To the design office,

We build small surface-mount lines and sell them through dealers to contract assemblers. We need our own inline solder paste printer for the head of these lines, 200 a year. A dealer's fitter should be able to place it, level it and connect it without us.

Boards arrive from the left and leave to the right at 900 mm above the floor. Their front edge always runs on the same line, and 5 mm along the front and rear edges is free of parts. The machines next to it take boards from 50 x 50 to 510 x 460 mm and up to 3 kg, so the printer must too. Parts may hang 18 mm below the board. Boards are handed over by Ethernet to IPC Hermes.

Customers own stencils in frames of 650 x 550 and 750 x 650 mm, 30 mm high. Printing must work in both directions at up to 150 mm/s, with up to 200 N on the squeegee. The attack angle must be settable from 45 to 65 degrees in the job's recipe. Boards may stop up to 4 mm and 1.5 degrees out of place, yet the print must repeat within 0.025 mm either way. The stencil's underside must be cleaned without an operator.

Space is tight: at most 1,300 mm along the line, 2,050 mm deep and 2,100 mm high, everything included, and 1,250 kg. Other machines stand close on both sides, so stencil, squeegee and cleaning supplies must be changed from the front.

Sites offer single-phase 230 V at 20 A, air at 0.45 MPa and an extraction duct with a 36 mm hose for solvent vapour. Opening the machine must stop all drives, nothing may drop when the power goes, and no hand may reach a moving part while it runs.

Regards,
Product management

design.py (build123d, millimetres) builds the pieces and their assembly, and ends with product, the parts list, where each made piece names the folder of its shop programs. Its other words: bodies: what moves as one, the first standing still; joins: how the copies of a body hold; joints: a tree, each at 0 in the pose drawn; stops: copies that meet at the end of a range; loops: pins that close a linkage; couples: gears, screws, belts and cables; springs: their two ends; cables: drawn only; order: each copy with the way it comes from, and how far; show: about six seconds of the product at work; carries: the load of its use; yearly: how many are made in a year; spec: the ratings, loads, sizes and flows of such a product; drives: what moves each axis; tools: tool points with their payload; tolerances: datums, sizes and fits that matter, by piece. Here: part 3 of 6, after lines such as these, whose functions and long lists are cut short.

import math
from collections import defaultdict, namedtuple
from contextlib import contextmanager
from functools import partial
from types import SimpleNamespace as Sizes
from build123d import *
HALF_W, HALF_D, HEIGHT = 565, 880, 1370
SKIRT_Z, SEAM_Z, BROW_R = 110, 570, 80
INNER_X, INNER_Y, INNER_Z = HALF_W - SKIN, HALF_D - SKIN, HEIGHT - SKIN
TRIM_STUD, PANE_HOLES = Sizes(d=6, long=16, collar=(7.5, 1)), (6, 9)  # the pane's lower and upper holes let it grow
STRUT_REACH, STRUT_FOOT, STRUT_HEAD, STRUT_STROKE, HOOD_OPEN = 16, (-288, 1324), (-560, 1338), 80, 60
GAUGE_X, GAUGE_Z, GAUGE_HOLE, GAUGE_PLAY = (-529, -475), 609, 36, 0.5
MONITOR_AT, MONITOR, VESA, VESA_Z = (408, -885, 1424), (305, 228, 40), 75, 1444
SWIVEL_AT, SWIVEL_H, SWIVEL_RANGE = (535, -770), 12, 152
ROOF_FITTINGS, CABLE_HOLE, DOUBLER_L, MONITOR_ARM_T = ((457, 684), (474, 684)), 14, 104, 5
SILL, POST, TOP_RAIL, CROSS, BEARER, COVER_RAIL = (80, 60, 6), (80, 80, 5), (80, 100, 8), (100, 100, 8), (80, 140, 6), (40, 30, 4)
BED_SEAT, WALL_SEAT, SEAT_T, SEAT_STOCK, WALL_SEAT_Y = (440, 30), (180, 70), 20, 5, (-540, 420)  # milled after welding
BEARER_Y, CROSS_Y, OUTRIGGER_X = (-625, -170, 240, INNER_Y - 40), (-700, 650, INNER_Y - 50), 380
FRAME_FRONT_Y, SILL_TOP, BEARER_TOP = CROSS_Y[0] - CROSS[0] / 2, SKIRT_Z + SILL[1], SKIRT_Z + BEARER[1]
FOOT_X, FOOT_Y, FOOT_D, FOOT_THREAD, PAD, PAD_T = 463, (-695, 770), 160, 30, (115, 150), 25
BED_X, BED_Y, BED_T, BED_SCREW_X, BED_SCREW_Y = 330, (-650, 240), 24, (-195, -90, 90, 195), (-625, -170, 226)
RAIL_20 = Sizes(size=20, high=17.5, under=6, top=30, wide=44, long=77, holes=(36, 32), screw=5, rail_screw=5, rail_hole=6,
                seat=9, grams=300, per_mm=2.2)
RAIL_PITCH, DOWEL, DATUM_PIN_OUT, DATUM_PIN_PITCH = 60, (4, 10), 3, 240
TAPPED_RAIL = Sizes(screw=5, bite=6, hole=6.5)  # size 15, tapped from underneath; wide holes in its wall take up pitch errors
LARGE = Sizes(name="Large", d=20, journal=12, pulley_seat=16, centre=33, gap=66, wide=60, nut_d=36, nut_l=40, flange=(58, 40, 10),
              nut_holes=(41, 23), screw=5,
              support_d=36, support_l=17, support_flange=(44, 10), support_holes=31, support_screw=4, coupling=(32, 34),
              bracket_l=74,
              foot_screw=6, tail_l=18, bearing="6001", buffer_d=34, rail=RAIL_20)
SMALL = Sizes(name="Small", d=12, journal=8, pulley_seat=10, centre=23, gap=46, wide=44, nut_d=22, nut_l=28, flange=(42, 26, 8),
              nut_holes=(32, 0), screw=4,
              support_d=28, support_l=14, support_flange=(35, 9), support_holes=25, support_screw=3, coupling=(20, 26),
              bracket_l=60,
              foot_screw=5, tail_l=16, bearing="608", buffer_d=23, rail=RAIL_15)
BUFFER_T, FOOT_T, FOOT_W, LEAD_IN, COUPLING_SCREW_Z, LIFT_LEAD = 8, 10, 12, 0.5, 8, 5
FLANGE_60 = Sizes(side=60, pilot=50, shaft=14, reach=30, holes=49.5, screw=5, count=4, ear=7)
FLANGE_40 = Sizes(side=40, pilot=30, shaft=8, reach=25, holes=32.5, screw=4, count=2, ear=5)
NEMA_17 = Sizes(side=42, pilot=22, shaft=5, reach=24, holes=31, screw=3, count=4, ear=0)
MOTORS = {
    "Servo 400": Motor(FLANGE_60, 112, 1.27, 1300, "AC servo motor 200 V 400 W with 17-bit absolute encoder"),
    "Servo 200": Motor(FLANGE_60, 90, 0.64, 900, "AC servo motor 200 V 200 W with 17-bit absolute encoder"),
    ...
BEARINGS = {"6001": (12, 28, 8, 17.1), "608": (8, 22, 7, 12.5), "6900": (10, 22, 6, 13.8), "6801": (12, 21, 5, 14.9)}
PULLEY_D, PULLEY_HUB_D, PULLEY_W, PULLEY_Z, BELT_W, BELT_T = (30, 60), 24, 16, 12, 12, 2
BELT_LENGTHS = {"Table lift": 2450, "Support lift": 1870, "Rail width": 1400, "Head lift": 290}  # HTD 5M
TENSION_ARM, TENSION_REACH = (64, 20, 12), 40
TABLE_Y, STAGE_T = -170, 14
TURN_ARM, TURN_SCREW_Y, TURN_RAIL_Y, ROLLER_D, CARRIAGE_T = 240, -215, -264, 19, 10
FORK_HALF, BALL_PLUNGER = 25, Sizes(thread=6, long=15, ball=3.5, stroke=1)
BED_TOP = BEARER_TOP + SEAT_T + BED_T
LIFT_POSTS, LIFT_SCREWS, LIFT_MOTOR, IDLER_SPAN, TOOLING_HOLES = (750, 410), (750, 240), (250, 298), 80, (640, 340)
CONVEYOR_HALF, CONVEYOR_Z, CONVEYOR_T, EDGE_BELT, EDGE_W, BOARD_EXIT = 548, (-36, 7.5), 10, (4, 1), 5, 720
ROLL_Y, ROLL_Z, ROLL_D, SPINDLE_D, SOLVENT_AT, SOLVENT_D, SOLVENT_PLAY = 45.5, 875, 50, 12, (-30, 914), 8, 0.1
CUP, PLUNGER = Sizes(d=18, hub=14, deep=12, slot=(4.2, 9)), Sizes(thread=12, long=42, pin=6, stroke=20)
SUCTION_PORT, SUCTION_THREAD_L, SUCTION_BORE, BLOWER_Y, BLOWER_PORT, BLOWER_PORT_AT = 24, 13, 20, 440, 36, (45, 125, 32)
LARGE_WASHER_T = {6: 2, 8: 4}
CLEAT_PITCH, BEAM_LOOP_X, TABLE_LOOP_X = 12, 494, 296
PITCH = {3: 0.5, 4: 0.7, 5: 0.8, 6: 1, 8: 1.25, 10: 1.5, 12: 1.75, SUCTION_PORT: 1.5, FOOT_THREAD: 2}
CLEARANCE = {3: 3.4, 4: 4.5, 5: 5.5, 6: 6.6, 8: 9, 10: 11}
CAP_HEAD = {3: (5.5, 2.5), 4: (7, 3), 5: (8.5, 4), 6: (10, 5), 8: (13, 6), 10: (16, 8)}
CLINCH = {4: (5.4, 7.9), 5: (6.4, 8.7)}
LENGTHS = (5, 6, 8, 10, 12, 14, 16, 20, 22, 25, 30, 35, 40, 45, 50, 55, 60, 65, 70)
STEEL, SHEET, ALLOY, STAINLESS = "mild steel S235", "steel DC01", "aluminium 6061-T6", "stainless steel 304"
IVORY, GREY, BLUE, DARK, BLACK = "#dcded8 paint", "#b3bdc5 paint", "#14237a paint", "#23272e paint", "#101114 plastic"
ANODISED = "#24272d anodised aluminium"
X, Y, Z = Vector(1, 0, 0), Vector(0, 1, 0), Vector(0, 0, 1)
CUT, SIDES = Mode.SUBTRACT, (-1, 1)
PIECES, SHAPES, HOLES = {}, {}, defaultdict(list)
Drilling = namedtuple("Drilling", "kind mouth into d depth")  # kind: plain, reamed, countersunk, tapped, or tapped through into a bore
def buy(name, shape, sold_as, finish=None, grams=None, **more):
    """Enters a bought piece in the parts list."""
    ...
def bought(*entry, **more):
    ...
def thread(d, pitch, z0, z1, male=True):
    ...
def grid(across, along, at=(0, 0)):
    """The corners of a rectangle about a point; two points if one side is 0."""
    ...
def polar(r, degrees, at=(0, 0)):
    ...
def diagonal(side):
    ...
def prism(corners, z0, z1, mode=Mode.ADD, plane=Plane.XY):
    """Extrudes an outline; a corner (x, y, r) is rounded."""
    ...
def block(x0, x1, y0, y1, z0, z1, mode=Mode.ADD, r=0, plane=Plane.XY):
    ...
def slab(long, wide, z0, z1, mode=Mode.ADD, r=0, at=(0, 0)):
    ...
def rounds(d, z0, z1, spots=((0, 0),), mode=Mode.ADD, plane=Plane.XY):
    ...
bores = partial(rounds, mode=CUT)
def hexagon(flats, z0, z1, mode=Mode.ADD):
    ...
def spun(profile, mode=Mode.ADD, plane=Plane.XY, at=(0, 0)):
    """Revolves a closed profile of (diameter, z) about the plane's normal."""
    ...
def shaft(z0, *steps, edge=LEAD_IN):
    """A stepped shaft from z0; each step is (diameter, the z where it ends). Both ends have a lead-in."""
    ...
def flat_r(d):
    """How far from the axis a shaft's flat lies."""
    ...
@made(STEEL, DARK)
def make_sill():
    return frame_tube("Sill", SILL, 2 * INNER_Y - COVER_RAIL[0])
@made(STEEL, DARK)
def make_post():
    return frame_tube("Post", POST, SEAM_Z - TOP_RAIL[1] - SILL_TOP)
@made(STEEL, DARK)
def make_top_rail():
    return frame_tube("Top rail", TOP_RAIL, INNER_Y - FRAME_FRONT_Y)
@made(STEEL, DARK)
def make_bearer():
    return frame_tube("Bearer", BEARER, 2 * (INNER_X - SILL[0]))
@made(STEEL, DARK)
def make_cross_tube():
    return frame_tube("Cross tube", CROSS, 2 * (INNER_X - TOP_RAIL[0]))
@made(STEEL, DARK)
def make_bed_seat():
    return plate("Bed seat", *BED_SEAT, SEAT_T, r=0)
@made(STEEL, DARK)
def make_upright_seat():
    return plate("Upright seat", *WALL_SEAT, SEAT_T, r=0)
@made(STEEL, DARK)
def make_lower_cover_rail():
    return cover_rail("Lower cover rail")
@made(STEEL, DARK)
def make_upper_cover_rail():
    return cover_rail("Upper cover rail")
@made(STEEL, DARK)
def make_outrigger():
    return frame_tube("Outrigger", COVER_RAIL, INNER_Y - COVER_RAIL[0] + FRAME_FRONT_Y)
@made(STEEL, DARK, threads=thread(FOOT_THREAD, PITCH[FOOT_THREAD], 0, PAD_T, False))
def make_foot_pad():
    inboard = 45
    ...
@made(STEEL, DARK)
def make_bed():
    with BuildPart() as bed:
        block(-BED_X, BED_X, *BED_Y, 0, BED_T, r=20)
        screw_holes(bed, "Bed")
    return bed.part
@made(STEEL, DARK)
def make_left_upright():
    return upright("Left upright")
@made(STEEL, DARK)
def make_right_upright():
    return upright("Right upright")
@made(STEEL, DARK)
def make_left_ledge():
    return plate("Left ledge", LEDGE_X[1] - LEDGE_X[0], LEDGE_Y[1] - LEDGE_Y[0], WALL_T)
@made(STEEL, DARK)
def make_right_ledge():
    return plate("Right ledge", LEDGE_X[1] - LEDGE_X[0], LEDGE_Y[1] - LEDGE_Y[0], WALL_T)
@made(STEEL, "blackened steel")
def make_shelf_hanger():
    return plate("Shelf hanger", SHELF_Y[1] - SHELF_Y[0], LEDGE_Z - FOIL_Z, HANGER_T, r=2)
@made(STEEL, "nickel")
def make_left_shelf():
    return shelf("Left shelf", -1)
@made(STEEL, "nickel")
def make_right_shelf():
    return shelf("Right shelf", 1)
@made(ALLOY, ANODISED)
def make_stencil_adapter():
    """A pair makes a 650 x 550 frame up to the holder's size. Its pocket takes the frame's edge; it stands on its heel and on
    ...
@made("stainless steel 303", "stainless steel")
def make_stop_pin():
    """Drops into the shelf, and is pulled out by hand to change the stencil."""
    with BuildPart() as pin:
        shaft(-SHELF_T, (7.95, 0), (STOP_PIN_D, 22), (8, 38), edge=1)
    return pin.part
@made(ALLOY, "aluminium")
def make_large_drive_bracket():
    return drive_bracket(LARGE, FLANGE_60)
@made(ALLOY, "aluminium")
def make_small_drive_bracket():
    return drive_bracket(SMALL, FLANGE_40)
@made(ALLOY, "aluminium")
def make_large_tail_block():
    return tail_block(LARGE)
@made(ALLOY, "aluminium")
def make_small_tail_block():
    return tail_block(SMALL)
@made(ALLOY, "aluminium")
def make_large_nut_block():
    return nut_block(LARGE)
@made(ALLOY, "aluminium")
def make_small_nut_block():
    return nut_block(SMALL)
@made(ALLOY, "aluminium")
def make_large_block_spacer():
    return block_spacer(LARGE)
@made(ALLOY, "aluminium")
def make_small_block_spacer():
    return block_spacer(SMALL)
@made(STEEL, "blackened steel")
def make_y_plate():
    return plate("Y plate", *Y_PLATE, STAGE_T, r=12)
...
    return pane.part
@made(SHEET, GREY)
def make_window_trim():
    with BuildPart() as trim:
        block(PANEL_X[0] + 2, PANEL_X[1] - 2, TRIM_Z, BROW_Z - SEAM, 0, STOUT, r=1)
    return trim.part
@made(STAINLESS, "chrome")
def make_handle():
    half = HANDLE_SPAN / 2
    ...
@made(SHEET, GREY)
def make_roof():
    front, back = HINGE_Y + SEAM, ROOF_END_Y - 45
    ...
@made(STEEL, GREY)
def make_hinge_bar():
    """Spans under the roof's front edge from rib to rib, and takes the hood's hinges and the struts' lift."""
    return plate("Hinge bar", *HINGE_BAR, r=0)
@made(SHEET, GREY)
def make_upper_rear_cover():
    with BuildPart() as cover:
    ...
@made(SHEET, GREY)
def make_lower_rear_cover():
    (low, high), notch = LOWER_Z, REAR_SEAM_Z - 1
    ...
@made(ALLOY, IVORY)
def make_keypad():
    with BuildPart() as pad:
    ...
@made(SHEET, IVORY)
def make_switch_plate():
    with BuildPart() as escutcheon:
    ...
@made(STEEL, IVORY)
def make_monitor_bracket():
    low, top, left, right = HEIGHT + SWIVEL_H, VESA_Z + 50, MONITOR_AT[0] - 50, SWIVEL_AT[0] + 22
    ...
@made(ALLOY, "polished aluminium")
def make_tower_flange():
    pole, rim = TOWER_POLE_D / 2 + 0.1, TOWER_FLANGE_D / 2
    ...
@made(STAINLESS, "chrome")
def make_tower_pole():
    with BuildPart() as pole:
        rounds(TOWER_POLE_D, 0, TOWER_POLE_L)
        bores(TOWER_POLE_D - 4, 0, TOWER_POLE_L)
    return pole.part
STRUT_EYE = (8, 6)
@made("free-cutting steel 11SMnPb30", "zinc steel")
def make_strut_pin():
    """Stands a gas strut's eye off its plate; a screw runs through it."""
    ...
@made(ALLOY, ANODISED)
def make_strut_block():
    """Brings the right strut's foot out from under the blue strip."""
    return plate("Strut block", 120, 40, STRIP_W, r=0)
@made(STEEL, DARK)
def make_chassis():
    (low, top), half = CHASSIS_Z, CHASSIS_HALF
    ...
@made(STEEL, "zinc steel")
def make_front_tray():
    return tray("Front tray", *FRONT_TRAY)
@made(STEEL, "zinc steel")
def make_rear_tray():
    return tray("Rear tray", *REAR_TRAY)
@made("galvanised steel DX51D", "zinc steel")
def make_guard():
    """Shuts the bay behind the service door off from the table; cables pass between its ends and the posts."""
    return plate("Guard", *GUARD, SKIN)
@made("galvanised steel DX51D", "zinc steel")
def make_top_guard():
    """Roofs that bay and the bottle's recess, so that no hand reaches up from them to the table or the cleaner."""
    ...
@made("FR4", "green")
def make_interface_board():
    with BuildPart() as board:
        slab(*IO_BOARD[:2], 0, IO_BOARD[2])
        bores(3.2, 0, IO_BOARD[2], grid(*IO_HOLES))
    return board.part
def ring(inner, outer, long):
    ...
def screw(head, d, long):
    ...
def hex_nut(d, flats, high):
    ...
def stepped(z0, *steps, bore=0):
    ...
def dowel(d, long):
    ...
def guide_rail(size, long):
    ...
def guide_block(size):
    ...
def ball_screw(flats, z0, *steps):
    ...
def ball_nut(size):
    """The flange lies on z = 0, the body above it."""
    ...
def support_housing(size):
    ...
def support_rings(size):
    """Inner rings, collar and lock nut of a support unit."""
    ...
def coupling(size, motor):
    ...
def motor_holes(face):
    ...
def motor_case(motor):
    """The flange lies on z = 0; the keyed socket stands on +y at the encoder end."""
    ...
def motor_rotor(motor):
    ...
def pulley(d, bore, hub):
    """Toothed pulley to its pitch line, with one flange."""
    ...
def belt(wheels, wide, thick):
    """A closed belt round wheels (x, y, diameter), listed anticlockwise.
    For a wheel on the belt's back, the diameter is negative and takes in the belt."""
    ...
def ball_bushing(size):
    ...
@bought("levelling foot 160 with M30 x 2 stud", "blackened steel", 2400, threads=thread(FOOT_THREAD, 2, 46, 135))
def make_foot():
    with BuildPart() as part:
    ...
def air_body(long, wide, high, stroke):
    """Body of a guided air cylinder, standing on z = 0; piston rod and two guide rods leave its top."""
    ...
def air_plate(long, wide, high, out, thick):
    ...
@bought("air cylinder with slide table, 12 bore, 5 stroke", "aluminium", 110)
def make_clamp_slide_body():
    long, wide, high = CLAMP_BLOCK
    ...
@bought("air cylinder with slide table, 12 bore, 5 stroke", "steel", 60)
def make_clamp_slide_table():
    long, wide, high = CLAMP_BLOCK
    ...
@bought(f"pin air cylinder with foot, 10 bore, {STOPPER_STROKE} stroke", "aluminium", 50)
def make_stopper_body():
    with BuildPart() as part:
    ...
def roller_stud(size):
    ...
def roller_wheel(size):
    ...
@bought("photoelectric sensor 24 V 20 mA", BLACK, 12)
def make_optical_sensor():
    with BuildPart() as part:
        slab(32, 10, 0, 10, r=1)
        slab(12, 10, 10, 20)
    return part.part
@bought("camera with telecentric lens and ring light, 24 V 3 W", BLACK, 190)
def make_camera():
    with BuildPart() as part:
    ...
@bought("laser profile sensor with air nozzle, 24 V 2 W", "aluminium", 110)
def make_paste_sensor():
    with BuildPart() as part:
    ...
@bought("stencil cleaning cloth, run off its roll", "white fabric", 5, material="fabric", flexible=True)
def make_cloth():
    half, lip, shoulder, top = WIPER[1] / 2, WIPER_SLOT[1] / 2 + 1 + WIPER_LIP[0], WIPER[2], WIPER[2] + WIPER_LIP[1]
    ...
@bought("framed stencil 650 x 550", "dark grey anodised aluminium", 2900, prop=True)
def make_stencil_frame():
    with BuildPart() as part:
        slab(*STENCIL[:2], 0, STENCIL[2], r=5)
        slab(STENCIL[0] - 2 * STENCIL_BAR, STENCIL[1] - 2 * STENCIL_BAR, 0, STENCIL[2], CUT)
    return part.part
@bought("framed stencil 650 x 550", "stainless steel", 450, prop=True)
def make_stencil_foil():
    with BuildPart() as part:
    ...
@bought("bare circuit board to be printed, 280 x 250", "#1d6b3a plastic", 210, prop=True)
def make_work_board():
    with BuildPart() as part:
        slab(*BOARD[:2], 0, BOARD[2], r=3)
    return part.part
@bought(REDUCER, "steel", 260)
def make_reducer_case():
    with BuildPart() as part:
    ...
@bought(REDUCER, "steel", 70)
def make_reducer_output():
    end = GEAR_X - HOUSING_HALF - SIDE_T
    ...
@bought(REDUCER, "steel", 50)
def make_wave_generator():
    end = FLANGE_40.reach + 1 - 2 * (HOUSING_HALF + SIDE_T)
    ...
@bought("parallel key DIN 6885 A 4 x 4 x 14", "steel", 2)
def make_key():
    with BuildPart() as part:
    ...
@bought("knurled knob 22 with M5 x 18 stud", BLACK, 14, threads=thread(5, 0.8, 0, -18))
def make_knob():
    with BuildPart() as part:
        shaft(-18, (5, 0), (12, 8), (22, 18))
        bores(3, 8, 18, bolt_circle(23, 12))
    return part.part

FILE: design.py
@bought("self-adhesive magnetic catch, 15 N", BLACK, 10)
def make_catch():
    with BuildPart() as part:
        slab(26, 20, -8, 0, r=2)
    return part.part


@bought(f"weld stud ISO 13918 PT M{TRIM_STUD.d} x {TRIM_STUD.long}", "steel", 2, material=STEEL,
        threads=thread(TRIM_STUD.d, PITCH[TRIM_STUD.d], -TRIM_STUD.collar[1], -TRIM_STUD.long))
def make_trim_stud():
    collar_d, collar_h = TRIM_STUD.collar
    return stepped(-TRIM_STUD.long, (TRIM_STUD.d, -collar_h), (collar_d, 0))


@bought("square pull 10, tapped M3", ANODISED, 1)
def make_door_pull():
    with BuildPart() as part:
        slab(10, 10, 0, 6, r=1)
    return part.part


STRUT_L = math.dist(STRUT_FOOT, STRUT_HEAD)


def strut_eye(x):
    rounds(16, -STRUT_EYE[1] / 2, STRUT_EYE[1] / 2, [(x, 0)])
    bores(STRUT_EYE[0] + 0.1, -STRUT_EYE[1] / 2, STRUT_EYE[1] / 2, [(x, 0)])


@bought("friction gas strut 400 N, 80 stroke", BLACK, 150)
def make_strut_tube():
    with BuildPart() as part:
        rounds(18, 14, 200, plane=Plane.YZ)
        bores(8.1, 90, 200, plane=Plane.YZ)
        block(5, 14, -4, 4, -2.5, 2.5)
        strut_eye(0)
    return part.part


@bought("friction gas strut 400 N, 80 stroke", "chrome", 90)
def make_strut_rod():
    with BuildPart() as part:
        rounds(8, 90, STRUT_L - 14, plane=Plane.YZ)
        block(STRUT_L - 15, STRUT_L - 5, -3, 3, -2.5, 2.5)
        strut_eye(STRUT_L)
    return part.part


@bought("coded magnetic hood safety switch, two channels, 24 V", "#c8ccd0 plastic", 60)
def make_hood_switch():
    with BuildPart() as part:
        slab(22, 80, 0, 14, r=3)
    return part.part


@bought("coded actuator magnet", "#c8ccd0 plastic", 30)
def make_hood_magnet():
    with BuildPart() as part:
        slab(22, 50, 0, 14, r=3)
    return part.part


@bought("digital pressure switch 24 V 40 mA", "#c9cdcc plastic", 45)
def make_gauge():
    with BuildPart() as part:
        slab(GAUGE_HOLE, GAUGE_HOLE, -28, 0, r=1)
        slab(42, 42, 0, 4, r=3)
        slab(25, 15, 3, 4, CUT, at=(0, 3))
        rounds(5, 4, 5, [(-10, -11), (0, -11), (10, -11)])
    return part.part


@bought("digital pressure switch 24 V 40 mA", BLACK, 2)
def make_gauge_display():
    with BuildPart() as part:
        slab(25, 15, 3, 4, at=(0, 3))
    return part.part


@bought("panel mounting clip 36 square", BLACK, 3, material="PA6")
def make_gauge_clip():
    with BuildPart() as part:
        slab(GAUGE_HOLE + 5, GAUGE_HOLE + 5, -8, 0, r=2)
        slab(GAUGE_HOLE, GAUGE_HOLE, -8, 0, CUT, 1)
    return part.part


@bought("isolator operator, 65 square, central fixing", "#c8ccd0 plastic", 40, threads=thread(22, 1, 0, -14))
def make_isolator_face():
    with BuildPart() as part:
        slab(65, 65, 0, 8, r=6)
        rounds(22, -14, 0)
    return part.part


@bought("isolator operator, 65 square, central fixing", BLACK, 40)
def make_isolator_knob():
    with BuildPart() as part:
        shaft(8, (60, 20), edge=2)
        slab(58, 14, 20, 36, r=5)
        slab(8, 10, 33, 36, CUT, at=(-19, 0))  # padlock slide
    return part.part


@bought("two-pole isolator switch 230 V 25 A", BLACK, 160, threads=thread(22, 1, 0, -12, False))
def make_isolator():
    with BuildPart() as part:
        slab(50, 60, -55, 0, r=3)
        bores(22, -12, 0)
    return part.part


BOTTLE_H, BOTTLE_NECK = 177, (53, 22)


@bought("solvent bottle 1 litre, 53 neck, filled", "#cfe0e8 plastic", 900, material="HDPE",
        threads=thread(BOTTLE_NECK[0], 4, BOTTLE_H, BOTTLE_H + BOTTLE_NECK[1]))
def make_bottle():
    neck, top = BOTTLE_NECK[0], BOTTLE_H + BOTTLE_NECK[1]
    with BuildPart() as part:
        spun([(0, 0), (86, 0), (92, 4), (92, 160), (84, 169), (neck, 174), (neck, top), (0, top)])
    return part.part


@bought("vented screw cap 53 with hose nipple and dip tube", "white plastic", 25, material="PP",
        threads=thread(BOTTLE_NECK[0], 4, 0, BOTTLE_NECK[1], False))
def make_bottle_cap():
    with BuildPart() as part:
        shaft(0, (60, 28), (54, 32), (11, 43))
        bores(BOTTLE_NECK[0], 0, BOTTLE_NECK[1])
        bores(4, 0, 43)
    return part.part


@bought("plug-in elbow, 4 mm stem, for 6 mm hose", BLACK, 4, material="PP")
def make_bottle_elbow():
    with BuildPart() as part:
        shaft(35, (4.08, 43), (11, 57), edge=0.3)
        rounds(10, 0, 14, [(0, 51)], plane=Plane.YZ)
        bores(2.8, 35, 54)
        bores(2.5, 0, 14, [(0, 51)], plane=Plane.YZ)
    return part.part


@bought("friction swivel hinge 50, 3 N m, with cable bore", "steel", 80)
def make_swivel_base():
    return stepped(0, (50, SWIVEL_H / 2), (18, 9.05), (23, SWIVEL_H - 0.5), bore=CABLE_HOLE)


@bought("friction swivel hinge 50, 3 N m, with cable bore", "steel", 70)
def make_swivel_disc():
    with BuildPart() as part:
        rounds(50, SWIVEL_H / 2, SWIVEL_H)
        bores(18.1, 0, 9)
        bores(23.2, 9, SWIVEL_H)
    return part.part


SCREEN = (251, 185)


@bought("12 inch touch monitor 24 V 15 W, VESA 75", "#ecece6 plastic", 1900)
def make_monitor():
    wide, high, deep = MONITOR
    with BuildPart() as part:
        slab(wide, high, 12, deep, r=4)
        slab(wide - 40, high - 40, 0, 12, r=10)
        slab(*SCREEN, deep - 3, deep, CUT, at=(0, 4))
        block(wide / 2 - 24, wide / 2 - 10, -84, -74, deep, deep + 12)  # stylus clip
        bores(6.92, 74, 84, [(wide / 2 - 17, deep + 6)], plane=Plane.XZ)
    return part.part


@bought("12 inch touch monitor 24 V 15 W, VESA 75", "#171211 plastic", 300)
def make_screen():
    with BuildPart() as part:
        slab(*SCREEN, MONITOR[2] - 3, MONITOR[2] - 1, at=(0, 4))
    return part.part


@bought("three-tier LED signal tower 48, 24 V 3 W", "#ecece6 plastic", 150)
def make_tower_body():
    with BuildPart() as part:
        shaft(0, (23, 7), (48, 23), (47, 24), (48, 108), edge=0.3)
        for z in (33, 38, 43):  # the sounder's slots
            for start in (222, 252):
                prism([polar(21, start), polar(26, start), polar(26, start + 26), polar(21, start + 26)], z, z + 2, CUT)
    return part.part


@bought("touch stylus", BLACK, 6)
def make_stylus():
    with BuildPart() as part:
        spun([(0, 0), (5, 0), (7, 3), (7, 100), (2, 114), (0, 114)])
    return part.part


@bought("industrial computer with motion and vision boards, 24 V 90 W", "#3a3f46 paint", 7500)
def make_computer():
    with BuildPart() as part:
        slab(230, 150, 0, 2, r=3)
        slab(200, 150, 2, 280, r=4)
        for z in (50, 130, 210):
            block(-70, 70, -75, -72, z, z + 30, CUT)
    return part.part


@bought("fan 120 with foot, 24 V 5 W", BLACK, 260)
def make_fan():
    with BuildPart() as part:
        slab(150, 38, 0, 2, r=3)
        slab(120, 38, 2, 130)
        bores(114, -19, 19, [(0, 70)], plane=Plane.XZ)
        rounds(44, -15, 15, [(0, 70)], plane=Plane.XZ)
        for k in range(5):
            prism([polar(20, 72 * k, (0, 70)), polar(58, 72 * k + 10, (0, 70)), polar(58, 72 * k + 35, (0, 70)),
                   polar(20, 72 * k + 40, (0, 70))], -1, 1, plane=Plane.XZ)
    return part.part


@bought("side channel blower with inlet filter, 200 V 400 W", "#6d747c paint", 13000)
def make_blower():
    with BuildPart() as part:
        slab(230, 200, 0, 4, r=10)
        slab(150, 190, 4, 60, r=10)
        rounds(230, 20, 95, [(0, 150)], plane=Plane.XZ)
        rounds(130, -130, 20, [(0, 150)], plane=Plane.XZ)
        rounds(BLOWER_PORT, 95, BLOWER_PORT_AT[1], grid(2 * BLOWER_PORT_AT[0], 0, (0, BLOWER_PORT_AT[2])), plane=Plane.XZ)
        slab(60, 60, 205, 240, r=4, at=(0, 60))
    return part.part


@bought("swivel hose elbow M24 x 1.5 for 25 mm spiral hose, with clip", BLACK, 30, material="PP",
        threads=thread(SUCTION_PORT, PITCH[SUCTION_PORT], 0, -10))
def make_suction_nipple():
    with BuildPart() as part:
        shaft(-10, (SUCTION_PORT, 0), (30, 40))
        rounds(28, -30, 0, [(0, 24)], plane=Plane.XZ)
        bores(SUCTION_BORE, -10, 35)
        bores(SUCTION_BORE + 1, -30, 0, [(0, 24)], plane=Plane.XZ)
    return part.part


@bought("hose reducer 36 to 25, with a band clip at each end", BLACK, 25, material="PP")
def make_hose_adapter():
    with BuildPart() as part:
        spun([(BLOWER_PORT, -20), (BLOWER_PORT + 5, -20), (BLOWER_PORT + 5, 2), (28, 15), (28, 35), (SUCTION_BORE, 35),
              (SUCTION_BORE, 15), (BLOWER_PORT - 4, 0), (BLOWER_PORT, 0)])
    return part.part


@bought("flanged bulkhead spigot for 36 mm exhaust hose, with clips", BLACK, 40, material="PP")
def make_exhaust_spigot():
    return stepped(-25, (BLOWER_PORT, 0), (76, 4), (BLOWER_PORT, 24), bore=BLOWER_PORT - 4)


SPRING_PLUNGER = f"long-stroke spring plunger M{PLUNGER.thread}, {PLUNGER.pin} pin, {PLUNGER.stroke} stroke, 5 to 20 N"


@bought(SPRING_PLUNGER, "blackened steel", 22, threads=thread(PLUNGER.thread, PITCH[PLUNGER.thread], -PLUNGER.long, 0))
def make_plunger_body():
    with BuildPart() as part:
        shaft(-PLUNGER.long, (PLUNGER.thread, 0))
        bores(PLUNGER.pin, 6 - PLUNGER.long, 0)
        hexagon(6, -PLUNGER.long, 4 - PLUNGER.long, CUT)
    return part.part


@bought(SPRING_PLUNGER, "steel", 7)
def make_plunger_pin():
    return stepped(-10, (PLUNGER.pin, PLUNGER.stroke))


@bought(f"ball plunger M{BALL_PLUNGER.thread} x {BALL_PLUNGER.long}, {BALL_PLUNGER.stroke} stroke, 19 to 28 N, with thread lock",
        "blackened steel", 2,
        threads=thread(BALL_PLUNGER.thread, PITCH[BALL_PLUNGER.thread], BALL_PLUNGER.stroke / 2, BALL_PLUNGER.stroke / 2 + BALL_PLUNGER.long))
def make_ball_plunger():
    nose = BALL_PLUNGER.stroke / 2
    end = nose + BALL_PLUNGER.long
    with BuildPart() as part:
        shaft(nose, (BALL_PLUNGER.thread, end))
        with Locations((0, 0, BALL_PLUNGER.ball / 2)):
            Sphere(BALL_PLUNGER.ball / 2)
        hexagon(BALL_PLUNGER.thread / 2, end - 3, end, CUT)
    return part.part


@bought("push-in reducing elbow, 8 to 6, with collet clip and EPDM seals", "white plastic", 8, material="PP")
def make_solvent_elbow():
    with BuildPart() as part:
        rounds(14, -14, 14)
        rounds(11, 0, 20, [(0, -7)], plane=Plane.XZ)
        bores(SOLVENT_D, 0, 14)
        bores(SOLVENT_D - 2, -10, 0)
        bores(4, 0, 20, [(0, -7)], plane=Plane.XZ)
    return part.part


@bought("four-way cable cleat", BLACK, 10, material="PA6")
def make_cable_cleat():
    with BuildPart() as part:
        slab(5.5 * CLEAT_PITCH, 14, 0, CLEAT_PITCH + 1, r=2)
        bores(7.2, -7, 7, [((k - 1.5) * CLEAT_PITCH, CLEAT_PITCH / 2) for k in range(4)], plane=Plane.XZ)
    return part.part


@bought("ring terminal M5 for the earth wire", "tin", 2, material="copper")
def make_earth_tag():
    with BuildPart() as part:
        rounds(10, 0, 1)
        block(-2.5, 2.5, 0, 10, 0, 1)
        block(-2.5, 2.5, 10, 18, 0, 5)
    return part.part


@bought("filter regulator with shut-off valve, 10 mm ports", "#c8ccd0 plastic", 650)
def make_regulator():
    with BuildPart() as part:
        slab(80, 50, 0, 2, r=3)
        slab(50, 50, 2, 80, r=4)
        rounds(36, 80, 130)
        rounds(40, 25, 40, [(0, 55)], plane=Plane.XZ)
    return part.part


# ---------------------------------------------------------------- Layout helpers

PLACES, BODY_OF, STEP_OF, ORDER = defaultdict(list), {}, {}, []
JOINS, JOINTS, STOPS, COUPLES, LOOPS, DRIVES, SPRINGS, CABLES = [], [], [], [], [], [], [], []
BENCHES, SOCKETS = [ORDER], {}
SCREW_STANDARDS = {"Cap": "ISO4762", "Button": "ISO7380", "Countersunk": "ISO10642", "Set": "ISO4026",
                   "Truss": "black truss head screw JIS B1111"}
OVER, QUARTER = Rot(180, 0, 0), Rot(0, 0, 90)


def frame(origin=(0, 0, 0), x=X, z=Z):
    return Plane(origin, x_dir=x, z_dir=z).location


def point(at, *local):
    return (at * Pos(*local)).position


def toward(at, way):
    return point(at, way) - at.position


def listed(vector):
    return [round(value, 5) for value in vector]


def kind(copy):
    return copy.rpartition("-")[0]


def place_of(copy):
    return PLACES[kind(copy)][int(copy.rpartition("-")[2]) - 1]


def way_in(way, travel, then):
    """From a piece's place outward: travel along way, and then further straight moves."""
    return {"path": [listed(move) for move in (way * travel, *then)]} if then else {"from": listed(way), "travel": travel}


def put_all(items, way, travel=40, then=(), **joins):
    """One step of the assembly: items (piece, body, place) come in together. joins: press=copy, weld=[copies] and so on."""
    copies = []
    step = {"put": copies, **way_in(way, travel, then)}
    for piece, body, at in items:
        PLACES[piece].append(at)
        copies.append(f"{piece}-{len(PLACES[piece])}")
        BODY_OF[copies[-1]], STEP_OF[copies[-1]] = body, (BENCHES[-1], step)
        for how, others in joins.items():
            JOINS.extend([copies[-1], other, how]
                         for other in ([others] if isinstance(others, str) else others) if BODY_OF[other] == body)
    BENCHES[-1].append(step)
    return copies


def put(piece, body, at, way=Z, **joins):
    """Places one copy; way is the side that it comes from, in its own coordinates."""
    return put_all([(piece, body, at)], toward(at, way), **joins)[0]


def put_each(piece, body, at, spots, way=Z, **joins):
    return put_all([(piece, body, at * Pos(*spot)) for spot in spots], toward(at, way), **joins)


def put_unit(parts, at, way=Z, then=(), **joins):
    """Places the parts {piece: body} of one bought unit; the first part on a body takes the joins to that body."""
    copies = put_all([(piece, body, at) for piece, body in parts.items()], toward(at, way), 50, then)
    for how, others in joins.items():
        for other in [others] if isinstance(others, str) else others:
            JOINS.append([next(copy for copy in copies if BODY_OF[copy] == BODY_OF[other]), other, how])
    return copies


@contextmanager
def bench(name, way=Z, travel=100, then=()):
    """What is placed inside is built aside, and then comes in as one."""
    BENCHES.append([])
    yield
    ORDER.append({"group": name, "steps": BENCHES.pop()})
    BENCHES[-1].append({"put": ["@" + name], **way_in(way, travel, then)})

def drill(copy, how, at, d, depth):
    """Asks for a hole in the copy's piece, from the origin of at, down its z."""
    local = place_of(copy).inverse() * at
    hole = Drilling(how, local.position, toward(local, -Z), d, round(depth, 3))
    if hole not in HOLES[kind(copy)]:
        HOLES[kind(copy)].append(hole)
        if how.startswith("tapped") and "bought" in PIECES[kind(copy)]:
            PIECES[kind(copy)].setdefault("threads", []).append(
                {"male": False, "d": d, "pitch": PITCH[d], "from": listed(hole.mouth),
                 "to": listed(hole.mouth + hole.into * depth)})


def stock_screw(head, d, long):
    more = {"finish": "blackened steel", "grams": 4, "threads": thread(d, PITCH[d], 0, -long)} if head == "Truss" else {}
    return buy(f"{head} screw M{d}x{long}", partial(screw, head, d, long), f"{SCREW_STANDARDS[head]} M{d}x{long}", **more)


def bolt(d, at, spots, through, grip, into, head="Cap", bite=None, sunk=False, clinch=0, then=(), hole=None):
    """A bolted joint. at lies on the face of the copy into, its z toward the heads; the copies through are grip thick together.
    bite: least length of thread; sunk: counterbored; clinch: into is sheet of that thickness, with clinch nuts behind;
    hole: the clearance hole, if it isn't ISO 273 medium."""
    sink = d + 0.5 if sunk else 0
    long = next(length for length in LENGTHS if length >= grip - sink + (bite or 1.5 * d))
    for spot in spots:
        face = at * Pos(*spot)
        for copy in [through] if isinstance(through, str) else through:
            drill(copy, "plain", face * Pos(0, 0, grip), hole or CLEARANCE[d], grip)
            if sunk:
                drill(copy, "plain", face * Pos(0, 0, grip), CAP_HEAD[d][0] + 1, sink)
            if head == "Countersunk":
                drill(copy, "countersunk", face * Pos(0, 0, grip), 2.24 * d, 0)
        if clinch:
            drill(into, "plain", face, CLINCH[d][0], clinch)
        else:
            drill(into, "tapped", face, d, long - grip + sink + 1.5 * PITCH[d])
    body = BODY_OF[into]
    if clinch:
        nut = buy(f"Clinch nut M{d}", partial(stepped, -0.9, (CLINCH[d][0], 0), (CLINCH[d][1], 2), bore=d), f"CLINCH M{d}")
        put_all([(nut, body, at * Pos(*spot, -clinch) * OVER) for spot in spots], toward(at, -Z), press=into)
        steps, sheet_step = STEP_OF[into]  # pressed in while the sheet lies on the bench
        steps.insert(steps.index(sheet_step) + 1, BENCHES[-1].pop())
    return put_each(stock_screw(head, d, long), body, at * Pos(0, 0, grip - sink), spots, travel=long + sink + 2, then=then)


def set_screw(d, long, at, into, wall):
    """A set screw whose tip bears at the origin of at, through a wall of the copy into. Like all screws on moving bodies,
    it goes in with medium thread locker."""
    drill(into, "tapped through", at * Pos(0, 0, wall), d, wall + d / 2)
    return put(stock_screw("Set", d, long), BODY_OF[into], at * Pos(0, 0, long), travel=wall + 2)


def lock_hub(hub, bore, outer, z, on_flat=True, screw_size=(4, 6)):
    """The set screw of a pulley, collar or coupling, on the hub's +x side. Where it carries torque, it bears on the shaft's flat."""
    tip = flat_r(bore) if on_flat else bore / 2
    set_screw(*screw_size, place_of(hub) * frame((tip, 0, z), Y, X), hub, outer / 2 - tip)
    return hub


def stock_dowel(d, long):
    return buy(f"Dowel {d}x{long}", partial(dowel, d, long), f"ISO2338 {d}x{long}")


def spring_pin(d, long):
    return buy(f"Spring pin {d}x{long}", partial(ring, d / 2, d + 0.06, long), f"coiled spring pin ISO 8748 {d} x {long}", "steel",
               material="spring steel")


def bearing(number, at, outer_body, inner_body, way=Z, **joins):
    bore, outer, wide, split = BEARINGS[number]
    rings = {buy(f"Bearing {number} outer ring", partial(ring, split + 0.1, outer, wide), f"BEARING {number}"): outer_body,
             buy(f"Bearing {number} inner ring", partial(ring, bore, split, wide), f"BEARING {number}"): inner_body}
    return put_unit(rings, at, way, **joins)


def plain_bush(bore, long, play=0.06):
    return buy(f"Bush {bore}x{long}", partial(ring, bore + play, bore + 2, long), f"bronze bush {bore} x {bore + 2} x {long}",
               "bronze", material="phosphor bronze")


def joint(name, how, on, moves, at, axis=Z, span=None, **more):
    JOINTS.append({"name": name, "type": how, "on": on, "moves": moves, "at": listed(at.position), "axis": listed(toward(at, axis)),
                   **({"range": list(span)} if span else {}), **more})


def stop(name, value, *between):
    STOPS.append({"joint": name, "at": value, "between": list(between)})


def drive(name, by, rated, speed, peak=3, **more):
    DRIVES.append({"joint": name, "by": list(by), "rated": round(rated, 1), "peak": round(peak * rated, 1), "speed": speed, **more})


def thrust(motor, lead, ratio=1):
    """What a ball screw of 90% efficiency makes of the motor's rated torque, in N."""
    return round(0.9 * 2000 * math.pi * MOTORS[motor].torque * ratio / lead)


def on(copy, *local):
    """A place on a copy where a cable or hose ends, as (body, point)."""
    return BODY_OF[copy], point(place_of(copy), *local)


def put_motor(name, model, at, body, rotor, turn=0):
    """at lies on the mounting face, its z along the shaft; the shaft's flat stands at the angle turn."""
    motor = MOTORS[model]
    case = buy(f"{model} case", partial(motor_case, motor), motor.sold_as, "#1b1d21 paint", round(0.9 * motor.grams))
    core = buy(f"{model} rotor", partial(motor_rotor, motor), motor.sold_as, "steel", round(0.1 * motor.grams))
    parts = put_all([(case, body, at), (core, rotor, at * Rot(0, 0, turn))], toward(at, -Z), 50)
    SOCKETS[name] = on(parts[0], 0, motor.flange.side / 2 + 4, 4 - motor.long)
    return parts


def bolt_motor(model, case, into):
    face = MOTORS[model].flange
    if face is NEMA_17:  # screwed through its plate into four tapped holes
        bolt(face.screw, place_of(case), motor_holes(face), into, CARRIAGE_T, case, "Countersunk", bite=4)
        return
    for k, copy in enumerate(into):
        bolt(face.screw, place_of(case) * OVER, motor_holes(face)[k::len(into)], case, face.ear, copy)


def fit_motor(name, model, at, into, rotor, turn=0):
    parts = put_motor(name, model, at, BODY_OF[into], rotor, turn)
    bolt_motor(model, parts[0], [into])
    return parts


def fit_pulley(d, bore, body, at, way=Z, hub=0):
    piece = buy(f"Pulley {d}x{bore}", partial(pulley, d, bore, hub),
                f"timing pulley 5 mm pitch, {round(d * math.pi / 5)} teeth, bore {bore}", "aluminium")
    return lock_hub(put(piece, body, at, way), bore, PULLEY_HUB_D if hub else d, PULLEY_W / 2 - hub)


def fit_lift_motor(name, model, at, into, pinion_z):
    """The motor of a lift goes in with its pulley on."""
    body, rotor, face = BODY_OF[into[0]], f"{name} motor", MOTORS[model].flange
    with bench(rotor, toward(at, -Z)):
        parts = put_motor(name, model, at, body, rotor)
        pinion = fit_pulley(PULLEY_D[0], face.shaft, rotor, at * Pos(0, 0, pinion_z), hub=12 * (face is FLANGE_60))
    bolt_motor(model, parts[0], into)
    joint(rotor, "hinge", body, rotor, Pos(at.position))
    return Sizes(parts=parts, pinion=pinion, thrust=thrust(model, LIFT_LEAD, PULLEY_D[1] / PULLEY_D[0]))


def fit_rail(name, size, at, long, base, blocks, wall=0):
    """A profile rail along the x of at, pushed against a row of datum pins and screwed down in every hole.
    Its blocks [(body, x), ...] then slide on from the end. wall: it is screwed from behind, through a base of that thickness."""
    sold_as, body = f"linear guide size {size.size}, {long} long" + (", tapped from underneath" if wall else ""), BODY_OF[base]
    count, spans = (long - 20) // RAIL_PITCH, math.ceil(long / DATUM_PIN_PITCH)
    pins = [((k / spans - 0.5) * (long - 20), (size.size + DOWEL[0]) / 2) for k in range(spans + 1)]
    for spot in pins:
        drill(base, "reamed", at * Pos(*spot), DOWEL[0], BED_T)
    put_each(stock_dowel(*DOWEL), body, at * Pos(0, 0, DATUM_PIN_OUT - DOWEL[1]), pins, press=base)
    rail = put(buy(f"{name} rail", partial(guide_rail, size, long), sold_as, "steel", round(size.per_mm * long)), body, at)
    spots = [((k - count / 2) * RAIL_PITCH, 0) for k in range(count + 1)]
    if wall:
        bolt(TAPPED_RAIL.screw, at * OVER, spots, base, wall, rail, "Button", bite=TAPPED_RAIL.bite, hole=TAPPED_RAIL.hole)
    else:
        bolt(size.rail_screw, at, spots, rail, size.high, base, sunk=True, hole=size.rail_hole)
    runner = buy(f"{name} guide block", partial(guide_block, size), sold_as, "steel", size.grams)
    return put_all([(runner, moves, at * Pos(x, 0)) for moves, x in blocks], toward(at, X),
                   (long + size.long) / 2 - min(x for _, x in blocks) + 2, [toward(at, Z) * 40])


def fit_spacers(size, runners):
    return [put(f"{size.name} block spacer", BODY_OF[runner], place_of(runner) * Pos(0, 0, size.rail.top)) for runner in runners]


def bolt_carriage(size, carriage, thick, runners, spacers, holder=None, sunk=False):
    """Screws a carriage through its spacers to the guide blocks, and to its nut block."""
    rail = size.rail
    for runner, spacer in zip(runners, spacers):
        bolt(rail.screw, place_of(spacer), grid(*rail.holes), [carriage, spacer], size.gap - rail.top + thick, runner,
             bite=rail.screw, sunk=sunk)
    if holder:
        spots = grid(size.nut_l - 16 if size is LARGE else 0, size.wide - 16)
        bolt(size.screw, place_of(holder) * Pos(0, 0, size.gap), spots, carriage, thick, holder, sunk=sunk)


def fit_support(size, at, base, spindle):
    sold_as = f"flanged screw support unit FK{size.journal}: paired angular-contact bearings with lock nut"
    parts = put_unit({buy(f"{size.name} support housing", partial(support_housing, size), sold_as,
                          "blackened steel"): BODY_OF[base],
                      buy(f"{size.name} support rings", partial(support_rings, size), sold_as, "steel"): spindle}, at)
    bolt(size.support_screw, at, grid(size.support_holes, size.support_holes), parts[0], size.support_flange[1], base, sunk=True)
    return parts


def stock_ball_screw(name, size, lead, flats, z0, *steps):
    long = round(steps[-1][1] - z0)
    sold_as = f"ground ball screw {size.d} x {lead}, {long} long, with preloaded nut"
    return (buy(f"{name} ball screw", partial(ball_screw, flats, z0, *steps), sold_as, "steel", round(0.0056 * size.d ** 2 * long)),
            buy(f"{name} ball nut", partial(ball_nut, size), sold_as, "steel", size.d ** 2))


def fit_coupling(size, face, body, at):
    """Locks a coupling on the driven shaft; its other hub, toward -z, takes the motor."""
    piece = buy(f"{size.name} coupling", partial(coupling, size, face), f"disc coupling {size.journal} x {face.shaft}", "aluminium")
    return lock_hub(put(piece, body, at, -Z), size.journal, size.coupling[0], COUPLING_SCREW_Z)


def stock_belt(name, wheels):
    return buy(f"{name} belt", partial(belt, wheels, BELT_W, BELT_T), f"timing belt HTD {BELT_LENGTHS[name]}-5M-{BELT_W}",
               "black rubber", material="rubber CR")

def screw_drive(name, size, at, base, moves, travel, lead, model, tag="", tail_end=0, **more):
    """A ball screw along the x of at, built on the bench and bolted to base; its motor lies at +x, its nut block at the origin."""
    body, spindle = BODY_OF[base], f"{name} screw{tag}"
    along = lambda x: at * frame((x, 0, size.centre), Z, -X)
    head = travel[1] + size.nut_l / 2 + BUFFER_T + size.support_flange[1]
    nut_face = -size.nut_l / 2 - size.flange[2]
    tail, race = travel[0] + nut_face - BUFFER_T, BEARINGS[size.bearing][2]
    face = FLANGE_60 if size is LARGE else FLANGE_40
    meet = size.bracket_l - face.reach
    far = head - tail + race + 4 + tail_end
    flats = [(size.journal, 1 - meet, 13 - meet), *[(size.journal, far - PULLEY_W, far)] * bool(tail_end)]
    shaft_piece, nut_piece = stock_ball_screw(name.capitalize(), size, lead, flats, 1 - meet,
                                              (size.journal, size.support_flange[1] - 0.5), (size.d, head - tail),
                                              (size.journal + 3, head - tail + 2), (size.journal, far))
    buffer = buy(f"{size.name} buffer", partial(ring, size.d + 5, size.buffer_d + 5 * (size is SMALL), BUFFER_T),
                 f"urethane buffer ring for a {size.d} mm screw", "#c9892b rubber", material="TPU")
    nut_at, tail_at = at * frame((nut_face, 0, size.centre), Y, X), at * Pos(tail, 0) * Rot(0, 0, 180)
    with bench(f"{name} drive{tag}", toward(at, Z)):
        bracket = put(f"{size.name} drive bracket", body, at * Pos(head, 0))
        housing, rings = fit_support(size, along(head), bracket, spindle)
        head_buffer = put(buffer, body, along(head - size.support_flange[1]), glue=housing)
        with bench(f"{name} nut{tag}", toward(at, -X)):
            rod_at = along(head) if model else along(head) * QUARTER
            rod, nut = put_all([(shaft_piece, spindle, rod_at), (nut_piece, moves, nut_at)], toward(at, Z), press=rings)
            holder = put(f"{size.name} nut block", moves, at, X)
            bolt(size.screw, nut_at * Pos(0, 0, size.flange[2]) * OVER, grid(*size.nut_holes), nut, size.flange[2], holder,
                 sunk=True)
        with bench(f"{name} tail{tag}", toward(at, -X)):
            end = put(f"{size.name} tail block", body, tail_at)
            bearing(size.bearing, along(tail - 2), body, spindle, -Z, press=rod)  # its outer ring floats behind the buffer
            tail_buffer = put(buffer, body, along(tail + BUFFER_T), -Z, glue=end)
        motor = None
        if model:
            link = fit_coupling(size, face, spindle, along(head + meet))
            motor = fit_motor(name, model, along(head + size.bracket_l), bracket, spindle)
            lock_hub(link, face.shaft, size.coupling[0], -COUPLING_SCREW_Z)
    feet = size.wide + FOOT_W  # each end is tightened with the nut run up to it, which lines it up with the rails
    bolt(size.foot_screw, at, grid(size.bracket_l - 20, feet, (head + size.bracket_l / 2, 0)), bracket, FOOT_T, base)
    bolt(size.foot_screw, tail_at, grid(0, feet, (size.tail_l / 2, 0)), end, FOOT_T, base)
    if model:
        joint(name, "slide", body, moves, at * Pos(0, 0, size.centre), X, travel, **more)
        stop(name, travel[0], nut, tail_buffer)
        stop(name, travel[1], nut, head_buffer)
        COUPLES.append({"follows": spindle, "drive": name, "ratio": -360 / lead, "between": [rod, nut], "unit": True})
    joint(spindle, "hinge", body, spindle, along(head), -Z)
    return Sizes(holder=holder, motor=motor, rod=rod, spindle=spindle, tail=along(tail - size.tail_l - 2))


def lift_screws(name, size, at, base, moves, screws_at, deck_z, top, motor_at):
    """Upright ball screws on base, each with its shoulder on its support's collar, and the belt that turns them; their nuts'
    flanges lie at deck_z over at. Where there are four, two idlers on the belt's back wrap it half round the motor's pulley."""
    shaft_piece, nut_piece = stock_ball_screw(name.capitalize(), size, LIFT_LEAD,
                                              [(size.pulley_seat, PULLEY_Z + 2, PULLEY_Z + PULLEY_W - 2)], -size.support_l - 7,
                                              (size.journal, size.support_flange[1] - 0.5),
                                              (size.pulley_seat, PULLEY_Z + PULLEY_W), (size.d, top))
    body, (small, large) = BODY_OF[base], PULLEY_D
    nuts, wheels = [], []
    for k, spot in enumerate(screws_at):
        spindle, here = f"{name} screw {k + 1}", at * Pos(*spot)
        _, rings = fit_support(size, here, base, spindle)
        with bench(spindle):
            nut_at = here * Pos(0, 0, deck_z) * Rot(0, 0, 90 * (size is LARGE)) * OVER
            rod, nut = put_all([(shaft_piece, spindle, here), (nut_piece, moves, nut_at)], Z, press=rings)
            wheels.append(fit_pulley(large, size.pulley_seat, spindle, here * Pos(0, 0, PULLEY_Z), -Z))
        joint(spindle, "hinge", body, spindle, here)
        COUPLES.append({"follows": spindle, "drive": name, "ratio": -360 / LIFT_LEAD, "between": [rod, nut], "unit": True})
        nuts.append(nut)
    track, idlers_at = [*[(*spot, large) for spot in screws_at], (*motor_at, small)], []
    if len(screws_at) > 1:
        front_left, rear_left, front_right, rear_right, pinion = track
        idlers_at = grid(IDLER_SPAN, 0, (motor_at[0], rear_left[1] + (large + small) / 2 + BELT_T))
        left, right = [(*spot, -small - 2 * BELT_T) for spot in idlers_at]
        track = [front_left, front_right, rear_right, right, pinion, left, rear_left]
    loop = put(stock_belt(name.capitalize(), track), body, at * Pos(0, 0, PULLEY_Z + 2))
    for side, hand, spot in zip(SIDES, ("left", "right"), idlers_at):
        roller = f"{name} {hand} idler"
        with bench(f"{name} {hand} tensioner", (X * side + Y).normalized(), 8, [Z * 40]):
            arm = put("Tension arm", body, at * Pos(*spot) * Rot(0, 0, -90))
            _, idler = tension_roller(place_of(arm) * Pos(0, 0, TENSION_ARM[2]), arm, roller)
        bolt(8, place_of(arm), [(TENSION_REACH, 0)], arm, TENSION_ARM[2], base, bite=16)
        COUPLES.append({"follows": roller, "drive": f"{name} screw 1", "between": [idler, wheels[0]], "belt": loop, "crossed": True})
    return Sizes(nuts=nuts, wheel=wheels[0], belt=loop)


def lift_axis(name, at, motor, screws, travel, speed):
    joint(name, "slide", BODY_OF[screws.belt], BODY_OF[screws.nuts[0]], at, Z, travel)
    COUPLES.append({"follows": f"{name} motor", "drive": f"{name} screw 1", "between": [motor.pinion, screws.wheel],
                    "belt": screws.belt})
    drive(name, motor.parts, motor.thrust, speed, brake=True)


def bolt_nuts(size, deck, thick, nuts):
    for nut in nuts:
        bolt(size.screw, place_of(nut) * OVER, grid(*size.nut_holes), deck, thick, nut, bite=size.screw)


def fit_bushings(size, at, spots, base):
    piece = buy(f"Ball bushing {size.d}", partial(ball_bushing, size), f"flanged linear ball bushing LMK{size.d}L", "steel",
                size.grams)
    bushings = put_each(piece, BODY_OF[base], at, spots)
    for bushing in bushings:
        bolt(size.screw, place_of(bushing), diagonal(size.holes), bushing, size.flange[1], base)
    return bushings


def fit_collars(size, posts, z, way=Z):
    """A set collar on each post, its screw toward the machine's side."""
    piece = buy(f"Collar {size.d}", partial(ring, size.d, *size.collar), f"set collar {size.d}", "blackened steel")
    places = [place_of(post) * Pos(0, 0, z) * Rot(0, 0, 180 * (place_of(post).position.X < 0)) for post in posts]
    return [lock_hub(put(piece, BODY_OF[posts[0]], at, way), size.d, size.collar[0], size.collar[1] / 2, False) for at in places]


def air_cylinder(name, sizes, out, thick, travel, at, body, moves, way=Z, adjusted=False):
    sold_as = "guided air cylinder, 16 bore, 20 stroke" + f", with stroke adjuster set to {travel}" * adjusted
    stroke = travel if adjusted else 20
    parts = put_unit({buy(f"{name} cylinder", partial(air_body, *sizes, stroke), sold_as, "aluminium", 280): body,
                      buy(f"{name} rod plate", partial(air_plate, *sizes, out, thick), sold_as, "steel", 120): moves}, at, way)
    joint(moves, "slide", body, moves, at, Z, (0, travel))
    drive(moves, parts, 90, 100, 1)  # 16 mm bore at 0.45 MPa
    return parts


def tension_roller(at, into, moves):
    """A flanged ball-bearing roller on an M6 stud, for the back of a timing belt."""
    d, wide = PULLEY_D[0], BELT_W + 3
    sold_as = f"flanged plain idler {d} x {wide} with M6 stud"
    drill(into, "tapped", at, 6, 9.5)
    stud = buy("Tension stud", partial(stepped, -8, (6, 0), (11, 0.45), (8, wide + 0.55), (11, wide + 2)), sold_as, "steel", 8,
               threads=thread(6, 1, 0, -8))
    wheel = buy("Tension roller", partial(stepped, 0.5, (d + 6, 1.5), (d, wide - 0.5), (d + 6, wide + 0.5), bore=8.06), sold_as,
                "steel", 18)
    joint(moves, "hinge", BODY_OF[into], moves, at)
    return put_unit({stud: BODY_OF[into], wheel: moves}, at)


def belt_roller(name, size, at, rail, moves):
    """A roller for an edge belt, which runs between its flange and the rail."""
    sold_as = f"flanged belt roller {size.d} x {EDGE_W} with M{size.screw} stud"
    stud = buy(f"{name} stud", partial(roller_stud, size), sold_as, "steel", threads=thread(size.screw, PITCH[size.screw], 0, -size.stud))
    wheel = buy(f"{name} roller", partial(roller_wheel, size), sold_as, "steel")
    joint(moves, "hinge", BODY_OF[rail], moves, at)
    return put_unit({stud: BODY_OF[rail], wheel: moves}, at)[1]


def large_washer(d):
    thick = LARGE_WASHER_T[d]
    return buy(f"Large washer M{d}", partial(ring, CLEARANCE[d], 24, thick), f"large washer {CLEARANCE[d]} x 24 x {thick}", "zinc steel")


def bolt_posts(size, d, posts, deck, thick):
    """Each post's spigot stands in a reamed hole, and a screw draws its shoulder onto the deck."""
    for post in posts:
        drill(deck, "reamed", place_of(post), size.spigot[0], thick)
        put(large_washer(d), BODY_OF[post], place_of(post) * OVER * Pos(0, 0, thick))
        bolt(d, place_of(post) * OVER * Pos(0, 0, size.spigot[1]), [(0, 0)], [], thick - size.spigot[1] + LARGE_WASHER_T[d], post,
             bite=2.5 * d)


def fit_cleats(at, spots, base):
    """They grip cables that run along the y of at."""
    for cleat in put_each("Cable cleat", BODY_OF[base], at, spots):
        bolt(4, place_of(cleat), grid(56, 0), cleat, CLEAT_PITCH + 1, base)


# ---------------------------------------------------------------- Layout, in the order of assembly

FRAME, TABLE, OUT_BEHIND = "frame", Pos(0, TABLE_Y), [Y * 2 * HALF_D]
FRONT, REAR = frame((0, -INNER_Y, 0), X, -Y), frame((0, INNER_Y, 0), -X, Y)


def side_view(x):
    """A plane seen from the right: its x is the machine's y, its y the height."""
    return frame((x, 0, 0), Y, X)


def facing(side, x):
    """A plane at x whose z points toward that side; its y is the height and its x is side times the machine's y."""
    return frame((x, 0, 0), Y * side, X * side)


def lay_base():
    low, outer = SEAM_Z - TOP_RAIL[1], INNER_X - SILL[0] / 2
    bearers = put_each("Bearer", FRAME, Pos(0, 0, SKIRT_Z), [(0, y) for y in BEARER_Y])
    sills, rails, pads = {}, {}, []
    for side in SIDES:
        sills[side] = put("Sill", FRAME, Pos(side * outer, COVER_RAIL[0] / 2, SKIRT_Z) * QUARTER, weld=bearers)
        posts = put_all([("Post", FRAME, frame((side * outer, y - POST[1] / 2, SILL_TOP + (low - SILL_TOP) / 2), Z, Y))
                         for y in BEARER_Y], Z, weld=sills[side])
        rails[side] = put("Top rail", FRAME, Pos(side * (INNER_X - TOP_RAIL[0] / 2), (INNER_Y + FRAME_FRONT_Y) / 2, low) * QUARTER,
                          weld=posts)
        for y, bearer in zip(FOOT_Y, (bearers[0], bearers[-1])):
            pads.append(put("Foot pad", FRAME, frame((side * FOOT_X, y, SKIRT_Z - PAD_T), X * side), -Z,
                            weld=[sills[side], bearer]))
    crosses = put_each("Cross tube", FRAME, Pos(0, 0, low), [(0, y) for y in CROSS_Y], weld=list(rails.values()))
    rail_y, rail_z = COVER_RAIL[0] / 2 - INNER_Y, SEAM_Z - COVER_RAIL[1]
    riggers = put_all([("Outrigger", FRAME, Pos(side * OUTRIGGER_X, (COVER_RAIL[0] - INNER_Y + FRAME_FRONT_Y) / 2,
                                                rail_z) * QUARTER) for side in SIDES], Z, weld=crosses[0])
    cover_rails = [put("Lower cover rail", FRAME, Pos(0, rail_y, SKIRT_Z), -Y, weld=list(sills.values())),
                   put("Upper cover rail", FRAME, Pos(0, rail_y, rail_z), -Y, weld=riggers)]
    bed_seats = [put("Bed seat", FRAME, Pos(0, y, BEARER_TOP), weld=bearer) for bearer, y in zip(bearers, BED_SCREW_Y)]
    wall_seats = {side: put_each("Upright seat", FRAME, facing(-side, side * (INNER_X - TOP_RAIL[0])),
                                 [(-side * y, low + TOP_RAIL[1] / 2) for y in WALL_SEAT_Y], weld=rails[side]) for side in SIDES}
    lock_nut = buy("Foot nut", partial(hex_nut, FOOT_THREAD, 46, 15), "thin nut M30 x 2", "zinc steel", 120,
                   threads=thread(FOOT_THREAD, 2, 0, 15, False))
    for k, pad in enumerate(pads):
        drill(pad, "tapped", place_of(pad) * Pos(0, 0, PAD_T), FOOT_THREAD, PAD_T)
        with bench(f"foot {k + 1}", -Z):
            put("Foot", FRAME, place_of(pad) * Pos(0, 0, PAD_T - SKIRT_Z))
            put(lock_nut, FRAME, place_of(pad) * Pos(0, 0, -15))
    bed = put("Bed", FRAME, Pos(0, 0, BEARER_TOP + SEAT_T))
    for pad, y in zip(bed_seats, BED_SCREW_Y):
        bolt(6, place_of(bed), [(x, y) for x in BED_SCREW_X], bed, BED_T, pad)
    fit_cleats(Pos(TABLE_LOOP_X, 0, BED_TOP), [(0, -225), (0, 215)], bed)
    return Sizes(bed=bed, sills=sills, rails=rails, bearers=bearers, crosses=crosses, cover_rails=cover_rails, seats=wall_seats,
                 riggers=riggers)


def lay_stage(name, at, base, blocks, nut_x, travel, rail_l, model, speed, plate_piece):
    """One straight stage of the alignment table; it runs along the x of at."""
    body = f"{name} stage"
    runners = [runner for side in SIDES for runner in
               fit_rail(name.capitalize(), RAIL_20, at * Pos(sum(travel) / 2, side * blocks[0] / 2), rail_l, base,
                        [(body, end * blocks[1] / 2 - sum(travel) / 2) for end in SIDES])]
    axis = screw_drive(name, LARGE, at * Pos(nut_x, 0), base, body, travel, 5, model)
    spacers = fit_spacers(LARGE, runners)
    deck = put(plate_piece, body, Pos(at.position) * Pos(0, 0, LARGE.gap))
    bolt_carriage(LARGE, deck, STAGE_T, runners, spacers, axis.holder)
    drive(name, axis.motor, thrust(model, 5), speed)
    return deck
